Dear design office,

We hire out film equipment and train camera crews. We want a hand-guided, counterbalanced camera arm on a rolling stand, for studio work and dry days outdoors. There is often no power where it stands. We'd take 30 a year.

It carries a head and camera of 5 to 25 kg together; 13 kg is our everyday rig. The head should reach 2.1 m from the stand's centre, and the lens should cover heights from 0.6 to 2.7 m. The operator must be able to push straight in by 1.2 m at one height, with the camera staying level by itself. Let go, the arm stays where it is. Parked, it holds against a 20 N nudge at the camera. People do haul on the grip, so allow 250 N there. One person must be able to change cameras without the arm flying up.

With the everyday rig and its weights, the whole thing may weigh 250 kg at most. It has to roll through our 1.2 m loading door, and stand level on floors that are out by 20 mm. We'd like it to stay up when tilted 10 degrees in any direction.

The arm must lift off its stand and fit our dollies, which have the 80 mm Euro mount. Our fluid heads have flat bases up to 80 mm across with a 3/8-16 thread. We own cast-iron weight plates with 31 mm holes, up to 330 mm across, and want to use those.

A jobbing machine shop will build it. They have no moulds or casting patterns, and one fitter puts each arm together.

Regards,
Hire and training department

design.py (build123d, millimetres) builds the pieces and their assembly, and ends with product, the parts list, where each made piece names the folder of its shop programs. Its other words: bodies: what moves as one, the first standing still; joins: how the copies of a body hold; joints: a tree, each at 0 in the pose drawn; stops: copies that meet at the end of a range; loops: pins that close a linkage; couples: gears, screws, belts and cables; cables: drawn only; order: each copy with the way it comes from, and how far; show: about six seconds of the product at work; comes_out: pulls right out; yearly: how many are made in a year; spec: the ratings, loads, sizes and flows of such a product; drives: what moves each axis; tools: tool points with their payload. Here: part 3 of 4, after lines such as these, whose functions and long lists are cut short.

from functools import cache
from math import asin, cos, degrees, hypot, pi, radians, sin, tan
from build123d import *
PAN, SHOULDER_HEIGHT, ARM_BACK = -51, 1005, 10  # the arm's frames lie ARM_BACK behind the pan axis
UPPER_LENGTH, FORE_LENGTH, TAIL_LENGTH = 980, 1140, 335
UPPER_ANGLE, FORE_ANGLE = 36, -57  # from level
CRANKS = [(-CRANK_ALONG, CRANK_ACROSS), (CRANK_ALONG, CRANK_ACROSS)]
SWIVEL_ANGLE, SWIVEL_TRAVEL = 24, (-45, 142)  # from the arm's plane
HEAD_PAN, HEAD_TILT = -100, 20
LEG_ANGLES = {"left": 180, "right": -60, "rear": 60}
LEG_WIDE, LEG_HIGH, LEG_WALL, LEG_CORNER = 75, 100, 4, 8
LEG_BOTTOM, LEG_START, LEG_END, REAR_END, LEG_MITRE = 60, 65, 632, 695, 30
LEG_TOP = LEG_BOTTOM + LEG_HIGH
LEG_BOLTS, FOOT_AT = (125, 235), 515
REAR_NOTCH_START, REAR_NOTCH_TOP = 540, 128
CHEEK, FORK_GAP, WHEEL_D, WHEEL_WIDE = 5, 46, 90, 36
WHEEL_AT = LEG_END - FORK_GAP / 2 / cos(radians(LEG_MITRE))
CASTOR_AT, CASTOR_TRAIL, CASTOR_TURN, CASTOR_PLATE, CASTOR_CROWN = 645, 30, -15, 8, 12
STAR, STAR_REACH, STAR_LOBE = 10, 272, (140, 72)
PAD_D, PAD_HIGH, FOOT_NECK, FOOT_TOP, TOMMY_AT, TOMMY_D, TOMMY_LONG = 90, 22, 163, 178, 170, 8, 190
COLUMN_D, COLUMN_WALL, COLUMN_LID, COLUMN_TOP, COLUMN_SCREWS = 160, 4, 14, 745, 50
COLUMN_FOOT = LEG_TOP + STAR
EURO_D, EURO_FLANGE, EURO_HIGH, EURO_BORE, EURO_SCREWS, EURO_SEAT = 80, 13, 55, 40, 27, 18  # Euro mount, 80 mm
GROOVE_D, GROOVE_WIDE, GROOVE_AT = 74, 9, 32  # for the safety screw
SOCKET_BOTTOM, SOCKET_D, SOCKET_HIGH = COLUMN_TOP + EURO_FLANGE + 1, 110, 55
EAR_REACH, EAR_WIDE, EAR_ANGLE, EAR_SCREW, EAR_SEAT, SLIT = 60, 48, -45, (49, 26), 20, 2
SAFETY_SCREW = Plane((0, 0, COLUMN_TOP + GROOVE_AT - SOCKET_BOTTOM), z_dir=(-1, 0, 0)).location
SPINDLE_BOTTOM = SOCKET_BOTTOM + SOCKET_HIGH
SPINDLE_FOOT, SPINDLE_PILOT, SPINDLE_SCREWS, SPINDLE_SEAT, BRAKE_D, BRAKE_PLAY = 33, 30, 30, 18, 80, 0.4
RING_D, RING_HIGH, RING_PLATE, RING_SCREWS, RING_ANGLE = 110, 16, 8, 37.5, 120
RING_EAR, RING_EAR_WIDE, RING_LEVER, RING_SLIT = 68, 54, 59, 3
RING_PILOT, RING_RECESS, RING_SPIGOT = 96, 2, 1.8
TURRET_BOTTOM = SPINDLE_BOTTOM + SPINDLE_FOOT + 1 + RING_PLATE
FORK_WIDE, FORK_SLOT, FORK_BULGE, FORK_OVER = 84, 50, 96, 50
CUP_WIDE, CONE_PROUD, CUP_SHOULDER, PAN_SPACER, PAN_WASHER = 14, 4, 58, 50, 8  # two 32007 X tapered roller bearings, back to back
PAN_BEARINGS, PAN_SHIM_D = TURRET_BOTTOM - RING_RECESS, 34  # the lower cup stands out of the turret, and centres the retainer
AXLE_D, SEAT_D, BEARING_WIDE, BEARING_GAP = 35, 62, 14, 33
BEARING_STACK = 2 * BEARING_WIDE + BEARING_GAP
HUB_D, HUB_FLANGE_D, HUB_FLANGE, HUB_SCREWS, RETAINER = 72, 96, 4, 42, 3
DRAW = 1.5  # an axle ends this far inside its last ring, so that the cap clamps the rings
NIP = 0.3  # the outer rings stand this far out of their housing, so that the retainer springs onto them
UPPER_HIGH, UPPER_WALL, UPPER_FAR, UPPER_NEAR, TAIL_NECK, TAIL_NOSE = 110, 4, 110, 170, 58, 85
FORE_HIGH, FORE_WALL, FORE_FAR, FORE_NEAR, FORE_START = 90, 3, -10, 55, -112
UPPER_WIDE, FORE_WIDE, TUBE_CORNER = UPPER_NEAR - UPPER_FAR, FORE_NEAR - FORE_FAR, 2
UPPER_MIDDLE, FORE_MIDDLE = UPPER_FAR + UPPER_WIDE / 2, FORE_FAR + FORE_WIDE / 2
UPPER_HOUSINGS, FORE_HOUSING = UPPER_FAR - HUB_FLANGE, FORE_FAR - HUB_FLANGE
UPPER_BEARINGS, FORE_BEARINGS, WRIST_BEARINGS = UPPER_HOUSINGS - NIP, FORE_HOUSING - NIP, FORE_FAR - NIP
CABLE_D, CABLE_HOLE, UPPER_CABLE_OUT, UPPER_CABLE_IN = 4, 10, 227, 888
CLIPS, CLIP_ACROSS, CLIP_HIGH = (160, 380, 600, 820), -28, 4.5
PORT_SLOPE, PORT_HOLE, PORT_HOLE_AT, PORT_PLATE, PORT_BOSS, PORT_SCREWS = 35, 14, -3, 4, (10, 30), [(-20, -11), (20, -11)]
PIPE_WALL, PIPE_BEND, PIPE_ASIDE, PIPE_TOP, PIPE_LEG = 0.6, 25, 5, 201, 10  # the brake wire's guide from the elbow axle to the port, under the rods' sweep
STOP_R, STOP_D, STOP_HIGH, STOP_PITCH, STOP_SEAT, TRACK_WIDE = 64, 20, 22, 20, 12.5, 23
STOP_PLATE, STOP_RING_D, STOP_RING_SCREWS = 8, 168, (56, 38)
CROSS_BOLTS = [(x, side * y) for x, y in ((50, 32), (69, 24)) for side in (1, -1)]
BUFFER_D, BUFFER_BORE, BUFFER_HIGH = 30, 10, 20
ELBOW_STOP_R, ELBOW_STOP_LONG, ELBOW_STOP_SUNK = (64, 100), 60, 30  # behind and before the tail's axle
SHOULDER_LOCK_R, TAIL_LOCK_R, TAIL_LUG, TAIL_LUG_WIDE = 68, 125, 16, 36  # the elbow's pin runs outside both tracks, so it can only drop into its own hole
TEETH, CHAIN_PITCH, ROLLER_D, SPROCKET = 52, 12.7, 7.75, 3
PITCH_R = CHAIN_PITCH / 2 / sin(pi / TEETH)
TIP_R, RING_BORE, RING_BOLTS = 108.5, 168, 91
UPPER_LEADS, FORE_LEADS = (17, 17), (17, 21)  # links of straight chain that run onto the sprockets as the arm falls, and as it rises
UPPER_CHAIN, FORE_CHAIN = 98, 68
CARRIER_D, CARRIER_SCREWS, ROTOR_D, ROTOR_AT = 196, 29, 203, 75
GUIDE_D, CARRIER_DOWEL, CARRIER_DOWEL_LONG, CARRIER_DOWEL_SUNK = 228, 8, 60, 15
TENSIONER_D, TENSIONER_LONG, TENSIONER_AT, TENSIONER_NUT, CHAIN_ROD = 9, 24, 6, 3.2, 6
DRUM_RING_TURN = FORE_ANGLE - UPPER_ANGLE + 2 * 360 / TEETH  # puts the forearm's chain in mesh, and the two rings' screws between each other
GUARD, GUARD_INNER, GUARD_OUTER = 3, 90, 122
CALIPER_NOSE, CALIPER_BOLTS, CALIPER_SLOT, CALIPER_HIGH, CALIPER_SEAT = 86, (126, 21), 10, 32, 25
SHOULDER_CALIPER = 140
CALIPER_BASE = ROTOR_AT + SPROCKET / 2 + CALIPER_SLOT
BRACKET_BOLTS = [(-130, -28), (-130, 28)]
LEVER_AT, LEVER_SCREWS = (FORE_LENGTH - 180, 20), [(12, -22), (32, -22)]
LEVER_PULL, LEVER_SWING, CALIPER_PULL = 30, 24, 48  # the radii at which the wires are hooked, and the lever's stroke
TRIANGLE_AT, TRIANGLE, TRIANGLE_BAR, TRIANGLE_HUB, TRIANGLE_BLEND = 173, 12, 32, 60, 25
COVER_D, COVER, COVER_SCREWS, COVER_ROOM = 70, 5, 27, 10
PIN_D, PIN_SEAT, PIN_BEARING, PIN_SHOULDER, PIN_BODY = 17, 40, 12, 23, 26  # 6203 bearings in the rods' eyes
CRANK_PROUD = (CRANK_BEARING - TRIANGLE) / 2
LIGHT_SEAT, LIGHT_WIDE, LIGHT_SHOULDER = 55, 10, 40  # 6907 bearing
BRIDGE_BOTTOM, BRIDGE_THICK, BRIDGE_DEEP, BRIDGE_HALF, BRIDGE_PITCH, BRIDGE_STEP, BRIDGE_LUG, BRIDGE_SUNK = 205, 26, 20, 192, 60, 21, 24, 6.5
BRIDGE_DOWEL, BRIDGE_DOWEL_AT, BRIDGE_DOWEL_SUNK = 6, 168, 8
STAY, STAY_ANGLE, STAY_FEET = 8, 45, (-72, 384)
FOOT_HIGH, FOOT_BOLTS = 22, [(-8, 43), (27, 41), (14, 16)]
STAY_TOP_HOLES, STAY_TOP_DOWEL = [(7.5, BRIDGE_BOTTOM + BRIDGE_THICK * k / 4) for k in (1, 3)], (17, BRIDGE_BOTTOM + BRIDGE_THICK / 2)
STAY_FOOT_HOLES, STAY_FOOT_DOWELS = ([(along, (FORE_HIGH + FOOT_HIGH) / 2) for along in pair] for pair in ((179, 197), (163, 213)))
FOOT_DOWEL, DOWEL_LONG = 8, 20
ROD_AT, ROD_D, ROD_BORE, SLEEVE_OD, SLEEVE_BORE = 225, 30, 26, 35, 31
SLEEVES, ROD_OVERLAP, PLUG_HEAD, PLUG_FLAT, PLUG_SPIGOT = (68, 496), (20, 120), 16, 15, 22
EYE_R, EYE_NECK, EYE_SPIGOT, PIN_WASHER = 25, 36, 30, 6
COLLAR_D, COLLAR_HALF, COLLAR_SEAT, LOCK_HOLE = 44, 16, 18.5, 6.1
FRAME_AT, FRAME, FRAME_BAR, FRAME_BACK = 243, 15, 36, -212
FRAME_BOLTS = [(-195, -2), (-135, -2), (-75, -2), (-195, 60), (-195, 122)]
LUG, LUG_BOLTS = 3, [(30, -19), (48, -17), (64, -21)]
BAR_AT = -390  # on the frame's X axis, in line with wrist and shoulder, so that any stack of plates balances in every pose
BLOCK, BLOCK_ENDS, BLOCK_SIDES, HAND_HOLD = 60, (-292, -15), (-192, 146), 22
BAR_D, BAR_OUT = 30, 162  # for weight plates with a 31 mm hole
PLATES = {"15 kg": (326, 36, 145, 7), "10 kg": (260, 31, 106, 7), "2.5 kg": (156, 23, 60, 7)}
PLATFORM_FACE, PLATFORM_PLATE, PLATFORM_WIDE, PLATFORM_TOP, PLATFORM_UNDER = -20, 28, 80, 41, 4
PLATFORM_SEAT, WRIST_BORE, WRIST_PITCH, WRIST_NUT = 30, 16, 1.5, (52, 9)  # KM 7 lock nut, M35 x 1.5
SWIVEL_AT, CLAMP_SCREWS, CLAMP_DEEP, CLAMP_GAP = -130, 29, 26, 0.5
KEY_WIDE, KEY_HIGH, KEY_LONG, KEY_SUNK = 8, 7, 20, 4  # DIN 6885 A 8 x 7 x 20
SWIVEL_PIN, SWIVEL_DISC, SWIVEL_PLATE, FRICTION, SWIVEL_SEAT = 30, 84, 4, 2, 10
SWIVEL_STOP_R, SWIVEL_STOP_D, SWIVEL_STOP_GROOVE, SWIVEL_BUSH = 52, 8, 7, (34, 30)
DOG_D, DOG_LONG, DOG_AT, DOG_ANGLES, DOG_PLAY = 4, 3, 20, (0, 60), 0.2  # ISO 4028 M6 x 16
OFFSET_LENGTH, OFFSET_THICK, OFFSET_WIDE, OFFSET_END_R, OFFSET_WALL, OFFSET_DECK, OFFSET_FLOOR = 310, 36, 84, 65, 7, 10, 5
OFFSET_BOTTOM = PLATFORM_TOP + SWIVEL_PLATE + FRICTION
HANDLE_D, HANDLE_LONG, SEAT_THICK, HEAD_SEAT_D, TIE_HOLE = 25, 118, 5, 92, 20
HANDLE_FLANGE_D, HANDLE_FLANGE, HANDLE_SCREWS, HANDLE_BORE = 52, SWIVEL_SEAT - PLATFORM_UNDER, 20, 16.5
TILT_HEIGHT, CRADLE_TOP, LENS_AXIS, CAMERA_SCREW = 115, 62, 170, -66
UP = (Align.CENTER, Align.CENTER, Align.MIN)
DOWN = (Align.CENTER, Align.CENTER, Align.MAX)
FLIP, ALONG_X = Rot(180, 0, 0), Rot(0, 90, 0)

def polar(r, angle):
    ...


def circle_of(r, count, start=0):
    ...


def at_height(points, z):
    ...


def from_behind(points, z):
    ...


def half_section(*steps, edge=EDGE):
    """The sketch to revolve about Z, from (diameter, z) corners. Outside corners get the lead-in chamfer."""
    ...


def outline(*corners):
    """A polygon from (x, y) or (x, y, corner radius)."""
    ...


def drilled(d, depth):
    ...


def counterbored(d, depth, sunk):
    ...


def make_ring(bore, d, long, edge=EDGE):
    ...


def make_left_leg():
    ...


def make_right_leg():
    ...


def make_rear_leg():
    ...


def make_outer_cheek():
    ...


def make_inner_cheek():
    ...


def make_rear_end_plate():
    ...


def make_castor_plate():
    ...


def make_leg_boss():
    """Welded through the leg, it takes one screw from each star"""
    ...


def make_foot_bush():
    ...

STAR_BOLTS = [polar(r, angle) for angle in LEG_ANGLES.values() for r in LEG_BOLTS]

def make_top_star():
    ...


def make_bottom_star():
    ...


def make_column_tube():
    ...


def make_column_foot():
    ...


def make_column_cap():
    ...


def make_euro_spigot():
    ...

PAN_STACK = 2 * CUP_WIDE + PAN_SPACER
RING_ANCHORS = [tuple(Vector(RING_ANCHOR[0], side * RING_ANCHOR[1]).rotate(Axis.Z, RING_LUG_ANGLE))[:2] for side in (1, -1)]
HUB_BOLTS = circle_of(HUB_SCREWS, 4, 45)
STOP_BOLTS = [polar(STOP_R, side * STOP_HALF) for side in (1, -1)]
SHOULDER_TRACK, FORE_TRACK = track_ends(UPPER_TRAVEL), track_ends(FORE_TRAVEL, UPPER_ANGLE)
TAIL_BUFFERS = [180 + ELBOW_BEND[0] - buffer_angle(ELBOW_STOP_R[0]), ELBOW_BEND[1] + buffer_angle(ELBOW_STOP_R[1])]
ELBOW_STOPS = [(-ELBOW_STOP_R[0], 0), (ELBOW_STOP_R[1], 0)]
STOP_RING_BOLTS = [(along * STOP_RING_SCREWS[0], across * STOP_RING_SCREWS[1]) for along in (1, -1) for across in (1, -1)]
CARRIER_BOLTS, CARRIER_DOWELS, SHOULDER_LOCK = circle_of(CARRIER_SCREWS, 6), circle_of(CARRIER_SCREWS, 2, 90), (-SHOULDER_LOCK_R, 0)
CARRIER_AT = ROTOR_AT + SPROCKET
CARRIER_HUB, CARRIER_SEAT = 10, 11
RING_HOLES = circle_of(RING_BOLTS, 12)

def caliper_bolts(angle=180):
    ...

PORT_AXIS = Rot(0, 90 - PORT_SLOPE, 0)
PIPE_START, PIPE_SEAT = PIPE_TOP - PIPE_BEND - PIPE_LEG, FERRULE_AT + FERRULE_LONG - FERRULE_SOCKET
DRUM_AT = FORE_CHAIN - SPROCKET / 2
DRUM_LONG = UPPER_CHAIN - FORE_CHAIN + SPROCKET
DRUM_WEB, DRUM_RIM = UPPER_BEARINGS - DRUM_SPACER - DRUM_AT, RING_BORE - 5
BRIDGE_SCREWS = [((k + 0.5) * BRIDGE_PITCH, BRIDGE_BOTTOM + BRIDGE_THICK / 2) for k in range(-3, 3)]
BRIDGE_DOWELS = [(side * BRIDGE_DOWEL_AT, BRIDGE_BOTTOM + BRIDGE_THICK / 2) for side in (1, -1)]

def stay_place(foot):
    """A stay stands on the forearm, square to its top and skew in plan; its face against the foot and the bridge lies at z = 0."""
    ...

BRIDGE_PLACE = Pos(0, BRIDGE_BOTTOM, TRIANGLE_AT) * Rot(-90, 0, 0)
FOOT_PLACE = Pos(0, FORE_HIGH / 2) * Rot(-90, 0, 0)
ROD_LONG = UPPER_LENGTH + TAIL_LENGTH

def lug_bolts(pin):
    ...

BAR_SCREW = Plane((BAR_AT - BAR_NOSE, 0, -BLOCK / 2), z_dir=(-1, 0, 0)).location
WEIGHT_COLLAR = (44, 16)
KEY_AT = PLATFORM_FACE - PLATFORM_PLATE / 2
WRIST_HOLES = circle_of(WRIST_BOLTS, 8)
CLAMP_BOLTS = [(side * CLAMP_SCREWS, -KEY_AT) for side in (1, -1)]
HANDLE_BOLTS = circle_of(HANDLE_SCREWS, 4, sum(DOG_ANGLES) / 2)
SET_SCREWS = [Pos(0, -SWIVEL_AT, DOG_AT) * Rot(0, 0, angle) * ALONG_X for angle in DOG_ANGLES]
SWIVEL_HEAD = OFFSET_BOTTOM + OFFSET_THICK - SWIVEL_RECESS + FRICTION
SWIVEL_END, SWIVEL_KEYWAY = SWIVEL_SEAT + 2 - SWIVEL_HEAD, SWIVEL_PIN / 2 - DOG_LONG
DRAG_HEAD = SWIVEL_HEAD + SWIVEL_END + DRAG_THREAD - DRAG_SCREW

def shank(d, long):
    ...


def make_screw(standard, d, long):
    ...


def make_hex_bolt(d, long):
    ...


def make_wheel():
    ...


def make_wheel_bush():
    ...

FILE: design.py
def make_clamp_lever(d, long, reach):
    """A screw with a hub and a handle that points along X; z = 0 is the hub's shoulder."""
    with BuildPart() as lever:
        shank(d, long)
        revolve(half_section((0, 0), (1.6 * d, 0), (1.6 * d, d), (2.2 * d, 1.2 * d), (2.2 * d, 2.6 * d), (0, 2.6 * d), edge=0), Axis.Z)
        with Locations(Pos(0, 0, 1.9 * d) * Rot(0, 76, 0)):
            Cone(0.55 * d, d, reach, align=UP)
        fillet(lever.edges().filter_by(GeomType.CIRCLE).sort_by(Axis.X)[-1], d / 4)
    return lever.part


def make_knob(shank_d, long, d, high):
    with BuildPart() as knob:
        shank(shank_d, long)
        revolve(half_section((0, 0), (0.75 * d, 0), (0.75 * d, 0.3 * high), (d, 0.45 * high), (d, high), (0, high), edge=1), Axis.Z)
        with Locations((0, 0, high)):
            with PolarLocations(0.55 * d, 8):
                drilled(0.2 * d, high)
    return knob.part


def make_clamp_knob():
    with BuildPart() as knob:
        add(make_knob(8, 40, 22, 22))
        with BuildSketch(Plane.XY.offset(22)):
            RegularPolygon(3, 6, major_radius=False)
        extrude(amount=-6, mode=Mode.SUBTRACT)
    return knob.part


def make_swivel_bush():
    """ISO 3547: as sold it is 0.06 larger than its H7 bore."""
    d, long = SWIVEL_BUSH
    return make_ring(SWIVEL_PIN, d + 0.06, long)


def make_grommet(wall):
    bore, flange, lip = CABLE_D + 2.5, CABLE_HOLE + 3, 1.5
    with BuildPart() as grommet:
        revolve(half_section((bore, lip), (flange, lip), (flange, 0), (CABLE_HOLE, 0), (CABLE_HOLE, -wall), (flange - 1, -wall), (CABLE_HOLE - 1, -wall - lip), (bore, -wall - lip), edge=0), Axis.Z)
    return grommet.part


def make_weight_plate(name):
    d, thick, rim, sunk = PLATES[name]
    back = sunk if d > 300 else 0
    dished = [(64, 0), (70, back), (2 * rim - 6, back), (2 * rim, 0)] if back else []
    with BuildPart() as plate:
        revolve(half_section((BAR_D + 1, 0), *dished, (d, 0), (d, thick), (2 * rim, thick), (2 * rim - 6, thick - sunk), (66, thick - sunk), (60, thick), (BAR_D + 1, thick), edge=0), Axis.Z)
        fillet(plate.edges().filter_by(GeomType.CIRCLE).group_by(SortBy.RADIUS)[-1], 2 if back else 7)
    return plate.part


def make_chain(centres, leads):
    """Chain where a sprocket can reach it, and a rod in each run. Each chain ends in a left-hand stud and each rod in a right-hand
    thread, which a tensioner joins: this sets tension and level."""
    top, bottom = (links * CHAIN_PITCH for links in leads)
    wrap = [polar(PITCH_R, 90 + 360 * k / TEETH) for k in range(TEETH // 2 + 1)]
    pins = [*wrap, *[((k + 1) * CHAIN_PITCH, y) for links, y in zip(leads, (PITCH_R, -PITCH_R)) for k in range(links)]]
    with BuildSketch() as plate:
        Circle(PITCH_R + 3)
        Circle(PITCH_R - 3, mode=Mode.SUBTRACT)
        split(bisect_by=Plane.YZ, keep=Keep.BOTTOM)
        for long, y in ((top, PITCH_R), (bottom, -PITCH_R)):
            with Locations((0, y)):
                Rectangle(long, 6, align=(Align.MIN, Align.CENTER))
        with Locations(*pins):
            Circle(4.8)
    with BuildPart() as half:
        extrude(Pos(0, 0, 1.8) * plate.sketch, 2.4)
        extrude(Pos(0, 0, -1.8) * plate.sketch, -2.4)
        with Locations(*pins):
            Cylinder(ROLLER_D / 2, 4)
    with BuildPart() as chain:
        add(half.part)
        with Locations(Pos(centres, 0) * Rot(0, 0, 180)):
            add(half.part)
        with Locations(Pos(top + 1, PITCH_R) * ALONG_X, Pos(bottom + 1, -PITCH_R) * ALONG_X):
            Cylinder(CHAIN_ROD / 2, centres - top - bottom - 2, align=UP)
    return chain.part


PAD_AT, ADJUSTER_LONG = 8, 80
SHEATH_STOP = (20, 26, 34)
CALIPER_WIRE = Pos(PAD_AT + CALIPER_PULL, 0, CALIPER_HIGH + 3) * Rot(0, 0, 7) * Rot(-90, 0, 0)  # from the arm's tip to the sheath


def make_sheath_stop(start, lug, end, under):
    """A lug with a barrel adjuster. The wire runs along Z, and the lug stands on what lies toward +Y."""
    with BuildPart() as stop:
        with Locations((0, -5, start)):
            Box(10, 5 + under, lug - start, align=(Align.CENTER, Align.MIN, Align.MIN))
        revolve(half_section((0, lug), (9, lug), (9, end - 4), (7, end), (0, end), edge=0), Axis.Z)
        with Locations((0, 0, end)):
            drilled(CABLE_D + 0.5, end)
    return stop.part


def make_caliper_body():
    """X points away from the disc's axis, from the nose; the base lies at z = 0."""
    with BuildPart() as body:
        extrude(outline((0, -22, 8), (20, -31, 10), (52, -31, 9), (66, -8, 9), (66, 8, 9), (52, 31, 9), (20, 31, 10), (0, 22, 8)), CALIPER_HIGH)
        chamfer(body.edges().group_by(Axis.Z)[-1], 3)
        with Locations((0, 0, CALIPER_SLOT)):
            Box(52, 70, SPROCKET + 4, mode=Mode.SUBTRACT)
        with Locations(*[(CALIPER_BOLTS[0] - CALIPER_NOSE, side * CALIPER_BOLTS[1], CALIPER_HIGH) for side in (1, -1)]):
            counterbored(6, CALIPER_HIGH, CALIPER_HIGH - CALIPER_SEAT)
        with Locations((PAD_AT, 0, CALIPER_HIGH)):
            drilled(8, CALIPER_HIGH - CALIPER_SLOT)
        with Locations(CALIPER_WIRE):
            add(make_sheath_stop(*SHEATH_STOP, 12))
    return body.part


def make_caliper_arm():
    """The screw that presses the pad, with the arm that the cable pulls; z = 0 is its tip."""
    top = CALIPER_HIGH - CALIPER_SLOT - SPROCKET / 2 - 2 + 0.5
    with BuildPart() as arm:
        Cylinder(4, top, align=UP)
        with BuildSketch(Plane.XY.offset(top)):
            Circle(8)
            SlotCenterPoint((CALIPER_PULL / 2, 0), (CALIPER_PULL, 0), 12)
        extrude(amount=5)
    return arm.part


def make_brake_pad():
    with BuildPart() as pad:
        with BuildSketch():
            RectangleRounded(11, 30, 3)
        extrude(amount=2)
    return pad.part


def make_adjuster():
    """The long adjuster, with its boot, for the long cable."""
    bore = CABLE_D + 0.5
    with BuildPart() as adjuster:
        revolve(half_section((bore, 0), (14, 0), (14, 62), (10, 65), (7, ADJUSTER_LONG), (bore, ADJUSTER_LONG), edge=0), Axis.Z)
    return adjuster.part


LEVER_PIVOT, LEVER_HOOK, LEVER_BACK, LEVER_FOOT, LEVER_STOP = (40, 21), 145, 6, 16, (22, 32, 50)
LEVER_WIRES = [Pos(*LEVER_PIVOT, z) * Rot(0, 0, LEVER_HOOK) * Pos(LEVER_PULL, 0) * Rot(90, 0, 0) for z in (-12, -22)]


def make_lever_base():
    """It has the ratchet, and an adjuster for each sheath."""
    with BuildPart() as base:
        extrude(outline((3, -31, 4), (78, -31, 4), (78, 40, 3), (54, 36, 4), (42, 42, 6), (40, 62, 4), (30, 74, 3), (13, 41, 3), (20, 24, 3), (3, 0, 4)), -LEVER_BACK)
        extrude(outline((3, -31, 4), (78, -31, 4), (78, 40, 3), (56, 36, 3), (56, 6, 4), (3, -4, 4)), -LEVER_FOOT)
        with Locations(*LEVER_WIRES):
            add(make_sheath_stop(*LEVER_STOP, 7))
        with Locations(*[wire * Pos(0, 0, LEVER_STOP[2]) for wire in LEVER_WIRES]):
            drilled(CABLE_D + 0.5, LEVER_STOP[2])
        with Locations(*from_behind(LEVER_SCREWS, -LEVER_FOOT)):
            counterbored(6, LEVER_FOOT, 7)
    return base.part


def make_lever_blade():
    """Both wires hang on a balance bar at the end of its short arm, so each pulls equally, however far it has to go."""
    with BuildPart() as blade:
        with BuildSketch():
            Circle(10)
            SlotCenterPoint(polar(LEVER_PULL / 2, LEVER_HOOK), polar(LEVER_PULL, LEVER_HOOK), 8)
        extrude(amount=-21)
        with BuildSketch(Plane.XY.offset(-21)):
            SlotCenterPoint(polar(55, 205), polar(110, 205), 11)
        extrude(amount=10)
    return blade.part


def make_head_base():
    with BuildPart() as base:
        revolve(half_section((0, 0), (72, 0), (82, 22), (86, 22), (86, 30), (0, 30), edge=0), Axis.Z)
        with Locations((0, 0, 12)):
            with PolarLocations(40, 10):
                Box(22, 16, 16, mode=Mode.SUBTRACT)
        with Locations(FLIP):
            drilled(9.525, 20)  # 3/8-16
    return base.part


def make_head_body():
    """X is the way the lens points; the tilt axis is Y."""
    with BuildPart() as body:
        with Locations((0, 0, 30.1)):
            Cylinder(39, 14, align=UP)
        with Locations((4, -2, 42)):
            Box(88, 130, 29, align=UP)
        for y, wide, bottom in ((-38, 33, 46), (66, 22, 30.5)):
            extrude(Plane.XZ.offset(-y) * outline((-40, bottom, 6), (52, bottom, 6), (52, TILT_HEIGHT + 46, 40), (-40, TILT_HEIGHT + 46, 45)), wide)
        fillet([edge for k in (0, -1) for edge in body.faces().filter_by(Plane.XZ).sort_by(Axis.Y)[k].outer_wire().edges()], 3)
        with Locations(*[(x, -71, z) for x in (-31, 43) for z in (56, 88, 120)]):
            Cylinder(3, 3, rotation=(90, 0, 0))  # screw heads of the side cover
        with Locations(Plane.XZ.offset(-66) * FLIP):
            for x, z, d, long in ((6, TILT_HEIGHT, 78, 6), (8, 132, 16, 20), (-2, 50, 26, 12), (19, 113, 8, 10), (-22, 80, 14, 10)):
                with Locations((x, -z)):
                    Cylinder(d / 2, long, align=UP)  # drag dials and locks
        with Locations(Pos(4, 80, 131) * Rot(0, -100, 0)):
            Cone(6, 2, 52, align=UP)
        with Locations((52, 52, 52)):
            Cylinder(8, 12, rotation=(0, 90, 0))
        extrude(Plane.YZ.offset(53) * outline((42, 62, 8), (62, 62, 8), (58, 28, 4), (46, 28, 4)), 5)  # pan lock
        with Locations((48, 16, 54)):
            Cylinder(4, 3, rotation=(0, 90, 0))  # screw head
    return body.part


def make_head_cradle():
    """The origin lies on the tilt axis."""
    with BuildPart() as cradle:
        with Locations((0, 3, 0)):
            Cylinder(42, 81.8, rotation=(90, 0, 0))
            Box(66, 76, CRADLE_TOP - 10, align=UP)
        with BuildSketch(Plane.XY.offset(CRADLE_TOP)):
            with Locations((-4, 3)):
                RectangleRounded(156, 104, 14)
        extrude(amount=-11)
        with Locations(*[(74, y, CRADLE_TOP) for y in range(-24, 31, 9)]):
            Box(4, 4, 10, mode=Mode.SUBTRACT)  # grip of the plate's release
        with Locations(*[(x, 58, CRADLE_TOP - 6) for x in (-58, -18)]):
            Cylinder(5, 10, rotation=(90, 0, 0))  # the plate's locks
        with Locations((CAMERA_SCREW, 0, CRADLE_TOP)):
            drilled(10, 11)
    return cradle.part


def make_camera_plate():
    """Dovetail, bridge plate and a pair of 15 mm rods, 60 apart and 85 under the lens axis."""
    with BuildPart() as plate:
        with Locations((10, 0, CRADLE_TOP)):
            Box(230, 76, 12, align=UP)
        with Locations((-10, 0, CRADLE_TOP + 12)):
            Box(130, 96, 22, align=UP)
        with Locations((120, 30, LENS_AXIS - 85), (120, -30, LENS_AXIS - 85)):
            Cylinder(7.5, 140, rotation=(0, 90, 0))
            with Locations(Pos(70, 0) * ALONG_X):
                drilled(11, 60)
        with Locations((108, 0, LENS_AXIS - 78)):
            Box(22, 150, 18)  # follow focus
        for y, d, wide in ((-70, 48, 8), (-84, 38, 20), (72, 44, 10), (88, 38, 22)):
            with Locations((112, y, 100)):
                Cylinder(d / 2, wide, rotation=(90, 0, 0))
        with Locations(Pos(CAMERA_SCREW, 0, CRADLE_TOP) * FLIP):
            drilled(9.525, 14)  # 3/8-16
    return plate.part


def make_camera_body():
    with BuildPart() as body:
        extrude(Plane.XZ * outline((50, 96, 6), (50, 228, 12), (-15, 228, 8), (-15, 204, 4), (-122, 204, 10), (-122, 96, 10)), 66, both=True)
        chamfer(body.faces().sort_by(Axis.Y)[-1].edges(), 3)
        with Locations((-60, 66, 150)):
            Box(100, 16, 92)  # side electronics
        with Locations((-88, 74, 152)):
            Box(26, 4, 64, mode=Mode.SUBTRACT)
        with Locations(*[(x, 74, 150) for x in (-66, -58, -50)]):
            Box(3, 3, 80, mode=Mode.SUBTRACT)  # vents
        with Locations((24, 66, 146)):
            Box(34, 8, 70)
        with Locations(*[(x, 70, z) for x in (17, 31) for z in (122, 138, 154, 170)]):
            Cylinder(4, 5, rotation=(90, 0, 0))  # keys
        with Locations((-92, 66, 196), (-70, 50, 196)):
            Cylinder(2, 74, align=UP)  # aerials
        with Locations((10, 0, 228)):
            Box(76, 40, 26, align=UP)
            with Locations((-18, 0, 26)):
                Cylinder(2, 26, align=UP)
            with Locations((-18, 0, 52)):
                Cylinder(4.5, 5, align=UP)
        with Locations((52, 72, 215)):
            Box(50, 36, 50)
        with Locations(Pos(88, 76, 228) * Rot(0, -78, 0)):
            Cylinder(18, 20, align=UP)  # viewfinder
            with PolarLocations(18, 16):
                Box(3, 2.5, 12, align=UP, mode=Mode.SUBTRACT)
            with Locations((0, 0, 14)):
                Cylinder(23, 100, align=UP)
            with GridLocations(6, 0, 5, 1):
                Box(2, 20, 2, mode=Mode.SUBTRACT)  # ribs of its dial
            with Locations((0, 0, 96)):
                Cylinder(25, 10, align=UP)  # eyecup ring
            with Locations((-6, 21, 70)):
                Cylinder(5, 8, rotation=(90, 0, 0))
    return body.part


def make_lens():
    with BuildPart() as lens:
        revolve(half_section((0, 0), (84, 0), (84, 14), (104, 22), (104, 58), (98, 58), (98, 66), (104, 66), (104, 100), (90, 104), (90, 126), (72, 126), (62, 118), (40, 122), (0, 124), edge=0), Axis.Z)
        with Locations((0, 0, 40), (0, 0, 84)):
            with PolarLocations(52, 24):
                Box(2, 5, 14, mode=Mode.SUBTRACT)  # focus and iris rings
    return lens.part


def make_matte_box():
    """Z points along the lens; it clamps on the lens's 90 mm front."""
    with BuildPart() as hood:
        Box(104, 136, 26, align=UP)
        loft([Pos(0, 0, z) * outline((-h, -w), (h, -w), (h, w), (-h, w)) for z, h, w in ((26, 52, 68), (78, 75, 94))])
        loft([Pos(0, 0, z) * outline((-h, -w), (h, -w), (h, w), (-h, w)) for z, h, w in ((26, 48, 64), (78, 73, 92))], mode=Mode.SUBTRACT)
        with Locations((0, 0, 26)):
            Box(78, 110, 10, align=DOWN, mode=Mode.SUBTRACT)
            drilled(90, 26)
            with GridLocations(87, 119, 2, 2):
                Cylinder(2, 2)  # screw heads
    return hood.part


def make_camera():
    """Rigged as it is hired: body, lens, rods and matte box on the dovetail."""
    with BuildPart() as camera:
        add([make_camera_plate(), make_camera_body()])
        with Locations(Pos(50, 0, LENS_AXIS) * ALONG_X):
            add(make_lens())
            with Locations((0, 0, 112)):
                add(make_matte_box())
    return camera.part


# ================================================================ frames
LEGS = {side: Rot(0, 0, angle) for side, angle in LEG_ANGLES.items()}
TURRET = Rot(0, 0, PAN)
BRAKE_RING = TURRET * Pos(0, 0, TURRET_BOTTOM - RING_PLATE) * Rot(0, 0, RING_ANGLE) * FLIP
SHOULDER = TURRET * Pos(0, ARM_BACK, SHOULDER_HEIGHT) * Rot(90, 0, 0)
UPPER = SHOULDER * Rot(0, 0, UPPER_ANGLE)
ELBOW = UPPER * Pos(UPPER_LENGTH, 0)
FORE = ELBOW * Rot(0, 0, FORE_ANGLE - UPPER_ANGLE)
FORE_END = FORE * Pos(FORE_LENGTH, 0)
WRIST = FORE_END * Rot(0, 0, -FORE_ANGLE)
TAIL = UPPER * Pos(-TAIL_LENGTH, 0)
WEIGHTS = TAIL * Rot(0, 0, FORE_ANGLE - UPPER_ANGLE)
RODS = [WEIGHTS * Pos(*pin, ROD_AT) * Rot(0, 0, UPPER_ANGLE - FORE_ANGLE) for pin in CRANKS]
PLATFORM = WRIST * Rot(-90, 0, 0)
SWIVEL = PLATFORM * Pos(0, -SWIVEL_AT)
OFFSET = SWIVEL * Pos(0, 0, OFFSET_BOTTOM) * Rot(0, 0, SWIVEL_ANGLE)
SEAT = OFFSET * Pos(OFFSET_LENGTH, 0, OFFSET_THICK)
HEAD = SEAT * Pos(0, 0, SEAT_THICK) * Rot(0, 0, HEAD_PAN)
CRADLE = HEAD * Pos(0, 0, TILT_HEIGHT) * Rot(0, -HEAD_TILT, 0)
CASTOR = LEGS["rear"] * Pos(CASTOR_AT, 0, WHEEL_D / 2) * Rot(0, 0, CASTOR_TURN)
CASTOR_AXLE = CASTOR * Pos(CASTOR_TRAIL, 0) * Rot(90, 0, 0)
AXLES = {side: LEGS[side] * Pos(WHEEL_AT, 0, WHEEL_D / 2) * Rot(0, 0, -way * LEG_MITRE) * Rot(90, 0, 0) * Rot(0, 90, 0) for side, way in (("left", 1), ("right", -1))}
CALIPERS = {"shoulder": UPPER * Rot(0, 0, SHOULDER_CALIPER) * Pos(CALIPER_NOSE, 0, CALIPER_BASE) * FLIP,
            "wrist": FORE_END * Rot(0, 0, 180) * Pos(CALIPER_NOSE, 0, FORE_NEAR + GUARD)}
LEVER = FORE * Pos(*LEVER_AT, FORE_FAR)
PORT = UPPER * Pos(UPPER_CABLE_IN, 0, UPPER_NEAR)
FERRULES = [ELBOW * Pos(PIPE_ASIDE, 0, PIPE_START), PORT * PORT_AXIS * Pos(0, 0, PIPE_SEAT)]
LOCKS = {"shoulder lock": ("turret", SHOULDER * Pos(*SHOULDER_LOCK, ROTOR_AT)), "elbow lock": ("upper arm", TAIL * Pos(0, TAIL_LOCK_R, UPPER_NEAR - TAIL_LUG))}


def point(frame, x=0, y=0, z=0):
    return [round(v, 3) for v in (frame * Pos(x, y, z)).position]


def way(frame, x=0, y=0, z=1):
    return [round(v, 6) for v in ((frame * Pos(x, y, z)).position - frame.position).normalized()]


# ================================================================ every copy, in the order of assembly
places, bodies, joins, screws = {}, {"stand": []}, [], {}


def fit(piece, body, *spots):
    """Records copies of a piece on a body, and gives their names."""
    known = places.setdefault(piece, [])
    names = [f"{piece}-{len(known) + k + 1}" for k in range(len(spots))]
    known += spots
    bodies.setdefault(body, []).extend(names)
    return names


def step(names, come_from, travel):
    return {"put": names, "from": come_from, "travel": travel}


def put(piece, body, *spots, come_from=None, travel=80, join=None):
    """A step of the order. A piece comes from its own +Z unless told otherwise; join is (other copy, kind)."""
    names = fit(piece, body, *spots)
    joins.extend([name, *join] for name in names if join)
    return step(names, come_from or way(spots[0]), travel)


def screw_in(kind, d, long, body, frame, spots):
    piece = f"{kind} M{d}x{long}"
    screws[piece] = ({"Cap screw": "ISO4762", "Button screw": "ISO7380", "Sunk screw": "ISO10642", "Set screw": "ISO4026"}[kind], d, long)
    return put(piece, body, *[frame * (spot if isinstance(spot, Location) else Pos(*spot)) for spot in spots], travel=long + 10)


def bearing(size, outer_body, inner_body, spot, come_from, bonded_in=None):
    """The outer ring is clamped between a shoulder and a retainer, or else bonded with retaining compound."""
    outer = fit(f"Bearing {size} outer", outer_body, spot)
    if bonded_in:
        joins.append([*outer, bonded_in, "glue"])
    return step(outer + fit(f"Bearing {size} inner", inner_body, spot), come_from, 100)


def bearing_pair(outer_body, inner_body, housing, screw=12):
    """Two bearings with their spacers, put in from the far side and clamped by the retainer; the housing's face lies at z = 0."""
    frame, behind = housing * Pos(0, 0, -NIP), way(housing, z=-1)
    return [bearing(6007, outer_body, inner_body, frame * Pos(0, 0, BEARING_WIDE + BEARING_GAP), behind),
            put("Outer spacer", outer_body, frame * Pos(0, 0, BEARING_WIDE), come_from=behind),
            put("Inner spacer", inner_body, frame * Pos(0, 0, BEARING_WIDE), come_from=behind),
            bearing(6007, outer_body, inner_body, frame, behind),
            put("Retainer", outer_body, frame * Pos(0, 0, -RETAINER), come_from=behind),
            screw_in("Button screw", 4, screw, outer_body, frame, from_behind(HUB_BOLTS, -RETAINER))]


def rivet_nuts(tube, d, body, frame, spots):
    return put(f"{tube} rivet nut M{d}", body, *[frame * spot for spot in spots], travel=25, join=(f"{tube} tube-1", "crimp"))


def stop_block(body, face):
    return [put("Stop block", body, face), screw_in("Cap screw", 8, 20, body, face, at_height(STOP_BOLTS, STOP_SEAT))]


def buffers(body, frame, spots, bonded_in):
    return put("Buffer", body, *[frame * Pos(*spot) for spot in spots], travel=30, join=(bonded_in, "glue"))


def lock(name):
    body, frame = LOCKS[name]
    return step(fit("Plunger body", body, frame) + fit("Plunger pin", name, frame), FAR, 40)


def group(name, steps, come_from, travel):
    return [{"group": name, "steps": steps}, step(["@" + name], come_from, travel)]


ABOVE, BELOW, NEAR, FAR = [0, 0, 1], [0, 0, -1], way(SHOULDER), way(SHOULDER, z=-1)


def leg_steps(side):
    leg, name = LEGS[side], f"{side.title()} leg"
    weld = (name + "-1", "weld")  # MAG
    steps = [put(name, "stand", leg * Pos(0, 0, LEG_BOTTOM + LEG_HIGH / 2)),
             put("Leg boss", "stand", *[leg * Pos(x, 0, LEG_BOTTOM) for x in LEG_BOLTS], travel=120, join=weld),
             put("Foot bush", "stand", leg * Pos(FOOT_AT, 0, LEG_BOTTOM), travel=120, join=weld)]
    if side == "rear":
        steps += [put("Castor plate", "stand", leg * Pos(CASTOR_AT, 0, REAR_NOTCH_TOP), come_from=BELOW, join=weld),
                  put("Rear end plate", "stand", leg * Pos(REAR_END, 0, REAR_NOTCH_TOP - CASTOR_PLATE) * Rot(90, 90, 0), join=weld)]
    else:
        def cheek(z, turned_round):
            return AXLES[side] * Pos(0, 0, z + CHEEK / 2) * Rot(0, 180 * turned_round, 0) * Pos(0, 0, -CHEEK / 2)

        steps += [put("Inner cheek", "stand", cheek(-FORK_GAP / 2 - CHEEK, side == "left"), come_from=way(leg, 1, 0, 0), travel=140, join=weld),
                  put("Outer cheek", "stand", cheek(FORK_GAP / 2, side == "right"), come_from=way(AXLES[side]), join=weld)]
    return group(f"{side} leg", steps, ABOVE, 150)


def stand_steps():
    foot, cap = Pos(0, 0, COLUMN_FOOT), Pos(0, 0, COLUMN_TOP)
    steps = [put("Bottom star", "stand", Pos(0, 0, LEG_BOTTOM - STAR)), *leg_steps("left"), *leg_steps("right"), *leg_steps("rear"),
             screw_in("Sunk screw", 12, 30, "stand", Pos(), from_behind(STAR_BOLTS, LEG_BOTTOM - STAR))]
    steps += group("column", [
        put("Column tube", "stand", foot * Pos(0, 0, COLUMN_LID)),
        put("Column foot", "stand", foot, come_from=BELOW, join=("Column tube-1", "weld")),
        put("Column cap", "stand", cap * FLIP, come_from=ABOVE, join=("Column tube-1", "weld")),
        put("Top star", "stand", Pos(0, 0, LEG_TOP), come_from=BELOW),
        screw_in("Cap screw", 10, 25, "stand", Pos(), from_behind(circle_of(COLUMN_SCREWS, 6, 30), LEG_TOP))], ABOVE, 100)
    steps += [put("Washer M16", "stand", *[foot * Pos(*spot) for spot in STAR_BOLTS]),
              put("Leg bolt", "stand", *[foot * Pos(*spot, 3) for spot in STAR_BOLTS[:-1]], travel=60),
              put("Leg knob", "stand", foot * Pos(*STAR_BOLTS[-1], 3), travel=60),
              put("Euro spigot", "stand", cap),
              screw_in("Cap screw", 8, 30, "stand", cap, at_height(circle_of(EURO_SCREWS, 6, 30), EURO_SEAT)) | {"travel": 80}]
    for side, turn in (("left", Rot(0, 180, 0)), ("right", Pos())):
        axle, outside = AXLES[side] * turn, FORK_GAP / 2 + CHEEK
        steps += [step(fit("Wheel", f"{side} wheel", axle) + fit("Wheel bush", "stand", axle), BELOW, 100),
                  put("Axle bolt", "stand", axle * Pos(0, 0, outside)),
                  put("Lock nut", "stand", axle * Pos(0, 0, -outside) * FLIP, travel=20)]
    seat = LEGS["rear"] * Pos(CASTOR_AT, 0, REAR_NOTCH_TOP)
    castor = fit("Castor crown", "stand", seat * Pos(0, 0, -CASTOR_PLATE)) + fit("Castor fork", "castor", CASTOR) + fit("Castor wheel", "castor wheel", CASTOR_AXLE)
    steps += [step(castor, BELOW, 100), screw_in("Cap screw", 12, 20, "stand", seat, [(0, 0)]) | {"travel": 70}]
    for k, (side, leg) in enumerate(LEGS.items(), 1):
        foot, body, key = leg * Pos(FOOT_AT, 0), f"{side} foot", f"{side} key"
        steps += [put("Leg plug", "stand", leg * Pos(CASTOR_AT if side == "rear" else WHEEL_AT, 0, LEG_TOP), join=(f"{side.title()} leg-1", "snap")),
                  put("Foot spindle", body, foot, travel=180),
                  step(fit("Foot ball", body, foot) + fit("Foot pad", f"{side} pad", foot), BELOW, 30),
                  *group(key, [put("Foot key", key, foot),
                               put("Tommy bar", key, foot * Pos(0, 0, TOMMY_AT) * ALONG_X, travel=130, join=(f"Foot key-{k}", "glue"))], ABOVE, 60)]  # retaining compound
    return steps

def turret_steps():
    socket, spindle = Pos(0, 0, SOCKET_BOTTOM) * Rot(0, 0, EAR_ANGLE), Pos(0, 0, SPINDLE_BOTTOM) * Rot(0, 0, EAR_ANGLE)
    stack, top = TURRET * Pos(0, 0, PAN_BEARINGS), PAN_STACK + CONE_PROUD
    joins.append(["Euro socket-1", "Euro spigot-1", "clamp"])
    return [
        put("Euro socket", "stand", socket),
        put("Clamp lever", "stand", socket * Pos(EAR_SCREW[0], EAR_WIDE / 2, EAR_SCREW[1]) * Rot(-90, 0, 90)),
        screw_in("Set screw", 8, 16, "stand", socket, [SAFETY_SCREW * Pos(0, 0, GROOVE_D / 2 + 16)]),
        put("Pan spindle", "stand", spindle),
        screw_in("Cap screw", 8, 30, "stand", spindle, at_height(circle_of(SPINDLE_SCREWS, 6, 30), SPINDLE_SEAT)),
        *group("turret", [
            put("Turret", "turret", TURRET * Pos(0, 0, TURRET_BOTTOM)),
            bearing(32007, "turret", "stand", stack * Pos(0, 0, CUP_WIDE + PAN_SPACER), BELOW),
            put("Pan outer spacer", "turret", stack * Pos(0, 0, CUP_WIDE), come_from=BELOW),
            bearing(32007, "turret", "stand", stack * Pos(0, 0, CUP_WIDE) * FLIP, BELOW),
            put("Pan retainer", "turret", BRAKE_RING),
            screw_in("Sunk screw", 5, 20, "turret", BRAKE_RING, at_height(circle_of(RING_SCREWS, 6), -RING_RECESS)),
            put("Brake ring", "turret", BRAKE_RING),
            screw_in("Cap screw", 8, 16, "turret", BRAKE_RING, at_height(RING_ANCHORS, RING_HIGH / 2))], ABOVE, 120),
        # The step from the upper cone down to the spindle's end is gauged, and the shim is peeled to it, less 0 to 0.025 of preload.
        # The screw is then drawn fully tight: it clamps washer and shim on the spindle, not the rollers.
        put("Pan shim", "stand", stack * Pos(0, 0, top - DRAW), travel=140),
        put("Pan washer", "stand", stack * Pos(0, 0, top), travel=140),
        screw_in("Sunk screw", 10, 25, "stand", stack, [(0, 0, top + PAN_WASHER)]),
        put("Pan lever", "turret", BRAKE_RING * Pos(RING_LEVER, RING_EAR_WIDE / 2, RING_HIGH / 2) * Rot(-90, 0, 90)),
        put("Shoulder axle", "turret", SHOULDER, travel=100),
        put("Brake rotor", "turret", SHOULDER * Pos(0, 0, ROTOR_AT), travel=110),
        put("Sprocket carrier", "turret", SHOULDER * Pos(0, 0, CARRIER_AT), travel=110),
        put("Carrier dowel", "turret", *[SHOULDER * Pos(*spot, FORK_WIDE / 2 + ARM_BACK - CARRIER_DOWEL_SUNK) for spot in CARRIER_DOWELS], join=("Turret-1", "press")),
        screw_in("Cap screw", 6, 50, "turret", SHOULDER, at_height(CARRIER_BOLTS, CARRIER_AT + CARRIER_SEAT)),
        buffers("turret", SHOULDER * Pos(0, 0, UPPER_CHAIN + SPROCKET / 2 - BUFFER_HIGH), [polar(STOP_R, angle) for angle in SHOULDER_TRACK], "Sprocket carrier-1"),
        lock("shoulder lock"),
        put("Sprocket ring", "turret", UPPER * Pos(0, 0, UPPER_CHAIN - SPROCKET / 2), travel=90),
        screw_in("Button screw", 5, 12, "turret", UPPER, at_height(RING_HOLES, UPPER_CHAIN + SPROCKET / 2))]


def upper_arm_steps():
    body, back, stack, face = "upper arm", way(UPPER, -1, 0, 0), Pos(0, 0, UPPER_HOUSINGS), UPPER * Pos(0, 0, UPPER_FAR)
    steps = [put("Upper tube", body, face),
             rivet_nuts("Upper", 4, body, face, from_behind(HUB_BOLTS, 0)),
             rivet_nuts("Upper", 6, body, face, from_behind(STOP_RING_BOLTS + BRACKET_BOLTS, 0)),
             put("Stop ring", body, face, come_from=FAR),
             screw_in("Sunk screw", 6, 25, body, face, from_behind(STOP_RING_BOLTS, -STOP_PLATE)),
             *stop_block(body, face * Pos(0, 0, -STOP_PLATE) * FLIP),
             put("Caliper bracket", body, UPPER * Pos(0, 0, CALIPER_BASE), come_from=FAR),
             screw_in("Cap screw", 6, 30, body, UPPER, from_behind(BRACKET_BOLTS, CALIPER_BASE + 7.5))]
    steps += [put("Upper hub", body, UPPER * stack, come_from=FAR, join=("Upper tube-1", "glue")),  # retaining compound
              *bearing_pair(body, "turret", UPPER * stack, screw=20),
              put("Tail head", body, TAIL * stack * Rot(0, 0, 180), come_from=back, travel=100, join=("Upper tube-1", "glue")),  # epoxy
              screw_in("Button screw", 6, 16, body, TAIL, from_behind(caliper_bolts(0), UPPER_FAR)),
              *bearing_pair(body, "weight frame", TAIL * stack),
              put("Elbow head", body, ELBOW * stack, come_from=way(UPPER, 1, 0, 0), travel=100, join=("Upper tube-1", "glue")),  # epoxy
              *bearing_pair(body, "idler", ELBOW * stack),
              put("Chain guard", body, ELBOW * Pos(0, 0, UPPER_FAR - GUARD), come_from=FAR),
              screw_in("Button screw", 6, 20, body, ELBOW, from_behind(caliper_bolts(), UPPER_FAR - GUARD)),
              put("Elbow stop", body, *[TAIL * Pos(*spot, UPPER_NEAR - ELBOW_STOP_SUNK) for spot in ELBOW_STOPS], join=("Tail head-1", "glue")),  # retaining compound
              lock("elbow lock"),
              put("Upper grommet", body, UPPER * Pos(UPPER_CABLE_OUT, UPPER_HIGH / 2, UPPER_MIDDLE) * Rot(-90, 0, 0), travel=20, join=("Upper tube-1", "snap"))]
    return [*group(body, steps, NEAR, 100), put("Axle cap", "turret", SHOULDER * Pos(0, 0, UPPER_BEARINGS + BEARING_STACK))]


def forearm_steps():
    body, far, near = "forearm", FORE * Pos(0, 0, FORE_FAR), FORE * Pos(0, 0, FORE_NEAR)
    steps = [put("Fore tube", body, far),
             rivet_nuts("Fore", 4, body, far, from_behind(HUB_BOLTS, 0)),
             rivet_nuts("Fore", 6, body, LEVER, from_behind(LEVER_SCREWS, 0)),
             rivet_nuts("Fore", 6, body, near, [Pos(*spot) for spot in CROSS_BOLTS]),
             step(fit("Lever base", body, LEVER) + fit("Lever blade", "brake lever", LEVER * Pos(*LEVER_PIVOT, -LEVER_BACK - 0.1)), FAR, 50),
             screw_in("Cap screw", 6, 25, body, LEVER, from_behind(LEVER_SCREWS, 7 - LEVER_FOOT)),
             put("Cross plate", body, near),
             screw_in("Sunk screw", 6, 25, body, near, at_height(CROSS_BOLTS, STOP_PLATE)),
             *stop_block(body, near * Pos(0, 0, STOP_PLATE))]
    for k, foot in enumerate(STAY_FEET, 1):
        # Each foot gets its dowels on the bench press, lying lap up in a nest; they stand proud by the stay's thickness.
        frame, lap = FORE * Pos(foot, 0) * FOOT_PLACE, FORE * stay_place(foot)
        pinned = [put("Stay foot", body, frame),
                  put("Foot dowel", body, *[lap * spot for spot in from_behind(STAY_FOOT_DOWELS, DOWEL_LONG - STAY)], travel=30, join=(f"Stay foot-{k}", "press"))]
        steps += [put("Sleeve nut", body, *[frame * Pos(x, -z, -FORE_HIGH) for x, z in FOOT_BOLTS], come_from=way(frame, z=-1), travel=100, join=("Fore tube-1", "glue")),  # epoxy
                  *group(f"stay foot {k}", pinned, way(frame), 80),
                  screw_in("Cap screw", 6, 30, body, frame, [(x, -z, FOOT_HIGH - 7) for x, z in FOOT_BOLTS])]
    steps += [put("Fore hub", body, FORE * Pos(0, 0, FORE_HOUSING), come_from=FAR, join=("Fore tube-1", "glue")),  # retaining compound
              *bearing_pair(body, "idler", FORE * Pos(0, 0, FORE_HOUSING), screw=20),
              put("Fore plug", body, FORE * Pos(FORE_START, 0, FORE_FAR + FORE_WIDE / 2) * Rot(0, -90, 90), join=("Fore tube-1", "glue")),
              put("Wrist head", body, FORE_END * Pos(0, 0, FORE_FAR), come_from=way(FORE, 1, 0, 0), travel=120, join=("Fore tube-1", "glue")),  # epoxy
              *bearing_pair(body, "wrist", FORE_END * Pos(0, 0, FORE_FAR)),
              put("Chain guard", body, FORE_END * Pos(0, 0, FORE_NEAR)),
              put("Cable clip", body, *[far * Pos(x, CLIP_ACROSS) * FLIP for x in CLIPS], travel=20, join=("Fore tube-1", "glue")),
              put("Elbow axle", "idler", ELBOW * Pos(0, 0, FORE_BEARINGS), come_from=FAR, travel=220),
              put("Drum spacer", "idler", ELBOW * Pos(0, 0, FORE_BEARINGS + BEARING_STACK), travel=160)]
    drum = ELBOW * Pos(0, 0, DRUM_AT)
    steps += group("idler", [
        put("Idler drum", "idler", drum),
        buffers("idler", drum, [polar(STOP_R, angle) for angle in FORE_TRACK], "Idler drum-1"),
        put("Sprocket ring", "idler", drum * Pos(0, 0, DRUM_LONG - SPROCKET)),
        screw_in("Button screw", 5, 12, "idler", drum, at_height(RING_HOLES, DRUM_LONG)),
        put("Sprocket ring", "idler", drum * Rot(0, 0, DRUM_RING_TURN), come_from=FAR),
        screw_in("Button screw", 5, 12, "idler", drum, from_behind(circle_of(RING_BOLTS, 12, DRUM_RING_TURN), 0))], NEAR, 140)
    steps += [put("Drum spacer", "idler", drum * Pos(0, 0, DRUM_WEB), travel=130)]
    triangle = FORE * Pos(0, 0, TRIANGLE_AT)
    cranks = [put("Triangle", body, triangle), bearing(6907, body, "idler", ELBOW * Pos(0, 0, TRIANGLE_AT), FAR, "Triangle-1")]
    for pin, rod in zip(CRANKS, ROD_BODIES):
        seat, ring = triangle * Pos(*pin), triangle * Pos(*pin, -CRANK_PROUD)
        cranks += [bearing(3203, body, rod, ring, NEAR, "Triangle-1")]
        for cover in (seat * Pos(0, 0, TRIANGLE), seat * Rot(0, 180, 0)):
            cranks += [put("Pin cover", body, cover), screw_in("Sunk screw", 4, 16, body, cover, at_height(circle_of(COVER_SCREWS, 3), COVER))]
        cranks += [put("Crank pin", rod, ring), put("Pin washer", rod, ring * FLIP), screw_in("Sunk screw", 8, 20, rod, ring, from_behind([(0, 0)], -PIN_WASHER))]
    cranks += [put("Bridge", body, FORE * BRIDGE_PLACE, come_from=FAR),
               put("Bridge dowel", body, *[triangle * spot for spot in from_behind(BRIDGE_DOWELS, BRIDGE_DOWEL_SUNK)], travel=40, join=("Bridge-1", "press")),
               screw_in("Cap screw", 5, 25, body, triangle, from_behind(BRIDGE_SCREWS, BRIDGE_SUNK - BRIDGE_DEEP))]
    stays = []
    for name, foot in zip(("Rear stay", "Front stay"), STAY_FEET):
        # The foot's own screws are eased while the stay is pinned at the top, and drawn tight after it, so that it sits without strain.
        stay = FORE * stay_place(foot)
        stays += [put(name, body, stay, come_from=way(stay, z=-1), travel=30),
                  put("Bridge dowel", body, stay * Pos(*STAY_TOP_DOWEL, DOWEL_LONG - STAY) * FLIP, travel=30, join=("Bridge-1", "press")),
                  screw_in("Button screw", 8, 20, body, stay, from_behind(STAY_FOOT_HOLES, -STAY)),
                  screw_in("Button screw", 5, 16, body, stay, from_behind(STAY_TOP_HOLES, -STAY))]
    return [*group(body, steps, FAR, 150),
            put("Thrust ring", "idler", ELBOW * Pos(0, 0, UPPER_BEARINGS + BEARING_STACK)),
            *group("triangle", cranks, NEAR, 60),
            put("Elbow nut", "idler", ELBOW * Pos(0, 0, TRIANGLE_AT + LIGHT_WIDE)), *stays]


def cable_guide_steps():
    body, pipe = "upper arm", "Guide pipe-1"
    steps = [put("Guide pipe", body, ELBOW * Rot(90, 0, 0)),
             put("Ferrule", body, FERRULES[0], come_from=FAR, travel=20, join=(pipe, "glue")),
             put("Cable port", body, PORT, come_from=way(FERRULES[1], z=-1), travel=30, join=(pipe, "glue")),  # epoxy
             put("Ferrule", body, FERRULES[1], come_from=way(FERRULES[1], z=-1), travel=40, join=(pipe, "glue"))]
    return [*group("cable guide", steps, NEAR, 60), screw_in("Button screw", 4, 8, body, PORT, at_height(PORT_SCREWS, PORT_PLATE))]


ROD_BODIES = ["upper rod", "lower rod"]


def rod_steps(k, rod, sleeve):
    """The joints are bonded with epoxy. On the arm, each sleeve is turned until its rod runs free through dead centre, and gets threadlocker."""
    body, frame, n = ROD_BODIES[k], RODS[k], k + 1
    along = ALONG_X * Rot(0, 0, (-100, 100)[k])
    collar = frame * Pos(ROD_LONG - SLEEVES[k], 0) * along
    return group(body, [
        put("Rod eye", body, frame),
        bearing(6203, body, "weight frame", frame * Pos(0, 0, -PIN_BEARING / 2), FAR, f"Rod eye-{n}"),
        put(rod, body, frame * Pos(EYE_NECK, 0) * along, join=(f"Rod eye-{n}", "glue")),
        put("Rod collar", body, collar, travel=160),
        put("Thumb screw", body, collar * Pos(COLLAR_SEAT, 0, -COLLAR_HALF / 2) * ALONG_X, travel=50),
        put(sleeve, body, collar, travel=140, join=(f"Rod collar-{n}", "glue")),
        put("Rod plug", body, frame * Pos(ROD_LONG, 0) * ALONG_X)], NEAR, 50)


def counterweight_steps():
    body, frame, face = "weight frame", WEIGHTS * Pos(0, 0, FRAME_AT), WEIGHTS * Pos(0, 0, FRAME_AT + FRAME)
    steps = [put("Weight block", body, frame),
             buffers(body, frame * Pos(0, 0, BUFFER_HIGH - BLOCK) * FLIP, [polar(r, -angle) for r, angle in zip(ELBOW_STOP_R, TAIL_BUFFERS)], "Weight block-1"),
             put("Weight frame", body, frame), screw_in("Cap screw", 8, 20, body, face, at_height(FRAME_BOLTS, -8.5))]
    for pin, lug in zip(CRANKS, (Pos(), Pos(0, 0, LUG) * Rot(0, 180, 0))):
        steps += [put("Pin lug", body, face * Pos(*pin) * lug, come_from=NEAR),
                  screw_in("Button screw", 5, 12, body, face, at_height(lug_bolts(pin), LUG)),
                  put("Eye pin", body, face * Pos(*pin, LUG)),
                  put("Pin spacer", body, WEIGHTS * Pos(*pin, ROD_AT + PIN_BEARING / 2), come_from=FAR)]
    steps += [put("Tail axle", body, face * FLIP, come_from=NEAR, travel=170),
              put("Tail spacer", body, WEIGHTS * Pos(0, 0, UPPER_BEARINGS + BEARING_STACK), come_from=FAR, travel=150),
              put("Weight bar", body, frame * Pos(BAR_AT, 0), travel=130),
              screw_in("Cap screw", 10, 30, body, frame, [BAR_SCREW])]
    behind = ROD_AT - PIN_BEARING / 2
    return [*group(body, steps, NEAR, 170),
            put("Axle cap", body, WEIGHTS * Pos(0, 0, UPPER_BEARINGS) * FLIP, travel=25),
            put("Pin washer", body, *[WEIGHTS * spot for spot in from_behind(CRANKS, behind)], travel=25),
            screw_in("Sunk screw", 8, 20, body, WEIGHTS, from_behind(CRANKS, behind - PIN_WASHER))]


def wrist_steps():
    swivel_plate, grip = SWIVEL * Pos(0, 0, PLATFORM_TOP), SWIVEL * Pos(0, 0, SWIVEL_SEAT)
    joins.extend([["Platform-1", "Wrist shaft-1", "clamp"], ["Clamp cap-1", "Wrist shaft-1", "clamp"]])
    return [
        *group("wrist", [put("Wrist shaft", "wrist", WRIST), put("Wrist sprocket", "wrist", WRIST * Pos(0, 0, DRUM_AT)),
                         screw_in("Button screw", 5, 10, "wrist", WRIST, at_height(WRIST_HOLES, DRUM_AT + SPROCKET))], NEAR, 130),
        put("Wrist nut", "wrist", WRIST * Pos(0, 0, WRIST_BEARINGS) * FLIP, travel=50),
        put("Key", "wrist", PLATFORM * Pos(0, -KEY_AT, PLATFORM_SEAT / 2 - KEY_SUNK) * Rot(0, 0, 90), travel=20),
        put("Platform", "wrist", PLATFORM, travel=40),
        put("Clamp cap", "wrist", PLATFORM, come_from=BELOW, travel=40),
        put("Clamp knob", "wrist", *[PLATFORM * spot for spot in from_behind(CLAMP_BOLTS, -CLAMP_DEEP)]),  # drawn up with a key, to 15 N m
        put("Swivel stop", "wrist", swivel_plate * Pos(0, -SWIVEL_STOP_R, -12), travel=30, join=("Platform-1", "glue")),  # retaining compound
        put("Swivel plate", "wrist", swivel_plate),
        put("Friction washer", "wrist", swivel_plate * Pos(0, 0, SWIVEL_PLATE), join=("Swivel plate-1", "glue")),
        put("Offset arm", "offset arm", OFFSET),
        put("Swivel bush", "offset arm", OFFSET * Pos(0, 0, 1), join=("Offset arm-1", "press")),
        put("Friction washer", "wrist", SWIVEL * Pos(0, 0, SWIVEL_HEAD - FRICTION)),
        put("Swivel pin", "wrist", SWIVEL * Pos(0, 0, SWIVEL_HEAD), travel=120),
        *[put("Dog screw", "wrist", PLATFORM * spot * Pos(0, 0, SWIVEL_KEYWAY + DOG_PLAY + 16), travel=30) for spot in SET_SCREWS],
        put("Handle", "wrist", grip, come_from=BELOW),
        screw_in("Button screw", 5, 16, "wrist", grip, from_behind(HANDLE_BOLTS, -HANDLE_FLANGE)),
        put("Drag spring", "wrist", SWIVEL * Pos(0, 0, DRAG_HEAD), come_from=BELOW, travel=100),
        put("Drag screw", "wrist", SWIVEL * Pos(0, 0, DRAG_HEAD) * FLIP, travel=160)]


CHAIN_ENDS = {name: [wheel * Pos(links * CHAIN_PITCH + TENSIONER_AT, y) * ALONG_X for wheel in (Pos(), Pos(centres, 0) * Rot(0, 0, 180)) for links, y in zip(leads, (PITCH_R, -PITCH_R))]
              for name, centres, leads in (("Upper chain", UPPER_LENGTH, UPPER_LEADS), ("Fore chain", FORE_LENGTH, FORE_LEADS))}


def chain_and_brake_steps():
    """The chains are tensioned to 500 N, so that the slack run keeps 200 N with the full load swivelled behind the wrist."""
    steps = []
    for name, body, frame in (("Upper chain", "upper arm", UPPER * Pos(0, 0, UPPER_CHAIN)), ("Fore chain", "forearm", FORE * Pos(0, 0, FORE_CHAIN))):
        ends = [frame * end for end in CHAIN_ENDS[name]]
        parts = fit(name, body, frame) + fit("Chain tensioner", body, *ends) + fit("Tensioner nut", body, *[end * Pos(0, 0, TENSIONER_LONG) for end in ends])
        steps += [{"put": parts, "in_place": "wound"}]
    for (name, frame), body in zip(CALIPERS.items(), ("upper arm", "forearm")):
        disc = SPROCKET / 2
        parts = fit("Caliper", body, frame) + fit("Brake pad", body, frame * Pos(PAD_AT, 0, CALIPER_SLOT + disc), frame * Pos(PAD_AT, 0, CALIPER_SLOT - disc - 2))
        parts += fit("Caliper arm", f"{name} brake", frame * Pos(PAD_AT, 0, CALIPER_SLOT + disc + 2))
        if name == "shoulder":
            parts += fit("Cable adjuster", body, frame * CALIPER_WIRE * Pos(0, 0, SHEATH_STOP[2]))
        bolts = [(CALIPER_BOLTS[0] - CALIPER_NOSE, side * CALIPER_BOLTS[1], CALIPER_SEAT) for side in (1, -1)]
        steps += [step(parts, way(frame, 1, 0, 0), 40), screw_in("Cap screw", 6, 40, body, frame, bolts)]
    return steps


def load_steps():
    """Head, camera and weights go on and off only while both locks are in; the weights are right when the pins pull out freely."""
    head = fit("Head base", "offset arm", HEAD) + fit("Head body", "head", HEAD) + fit("Head cradle", "cradle", CRADLE)
    steps = [put("Head seat", "offset arm", SEAT), step(head, ABOVE, 60),
             put("Tie down", "offset arm", SEAT * Pos(0, 0, -OFFSET_DECK) * FLIP),
             put("Camera", "cradle", CRADLE, travel=60),
             put("Camera screw", "cradle", CRADLE * Pos(CAMERA_SCREW, 0, CRADLE_TOP - 11) * FLIP, travel=24)]
    z = FRAME_AT
    for name in ("15 kg", "15 kg", "10 kg", "2.5 kg"):
        steps += [put(f"Plate {name}", "weight frame", WEIGHTS * Pos(BAR_AT, 0, z), travel=180)]
        z += PLATES[name][1]
    collar = WEIGHTS * Pos(BAR_AT, 0, z) * Rot(0, 0, -FORE_ANGLE - 90)
    return [*steps, put("Weight collar", "weight frame", collar),
            put("Collar lever", "weight frame", collar * Pos(BAR_D / 2 + 10, 0, WEIGHT_COLLAR[1] / 2) * ALONG_X * Rot(0, 0, 180), travel=20)]


order = [*stand_steps(), *turret_steps(), *upper_arm_steps(), *forearm_steps(), *cable_guide_steps(), *rod_steps(0, "Long rod", "Short sleeve"), *rod_steps(1, "Short rod", "Long sleeve"),
         *counterweight_steps(), *wrist_steps(), *chain_and_brake_steps(), *load_steps()]


def copies(piece, shape=None):
    shape = shape or make_screw(*screws[piece])
    return [spot * shape for spot in places[piece]]


if __name__ == "__main__":
    assembly = Compound(children=[
        *copies("Bottom star", make_bottom_star()),  # Bottom star
        *copies("Left leg", make_left_leg()),  # Left leg
        *copies("Leg boss", make_leg_boss()),  # Leg boss
        *copies("Foot bush", make_foot_bush()),  # Foot bush
        *copies("Inner cheek", make_inner_cheek()),  # Inner cheek
        *copies("Outer cheek", make_outer_cheek()),  # Outer cheek
        *copies("Right leg", make_right_leg()),  # Right leg
        *copies("Rear leg", make_rear_leg()),  # Rear leg
        *copies("Castor plate", make_castor_plate()),  # Castor plate
        *copies("Rear end plate", make_rear_end_plate()),  # Rear end plate
        *copies("Column tube", make_column_tube()),  # Column tube
        *copies("Column foot", make_column_foot()),  # Column foot
        *copies("Column cap", make_column_cap()),  # Column cap
        *copies("Top star", make_top_star()),  # Top star
        *copies("Washer M16", make_ring(17, 30, 3, edge=0)),  # Washer M16
        *copies("Leg bolt", make_hex_bolt(16, 35)),  # Leg bolt
        *copies("Leg knob", make_knob(16, 35, 44, 14)),  # Leg knob
        *copies("Euro spigot", make_euro_spigot()),  # Euro spigot
        *copies("Wheel", make_wheel()),  # Wheel
        *copies("Wheel bush", make_wheel_bush()),  # Wheel bush
        *copies("Axle bolt", make_hex_bolt(8, 70)),  # Axle bolt
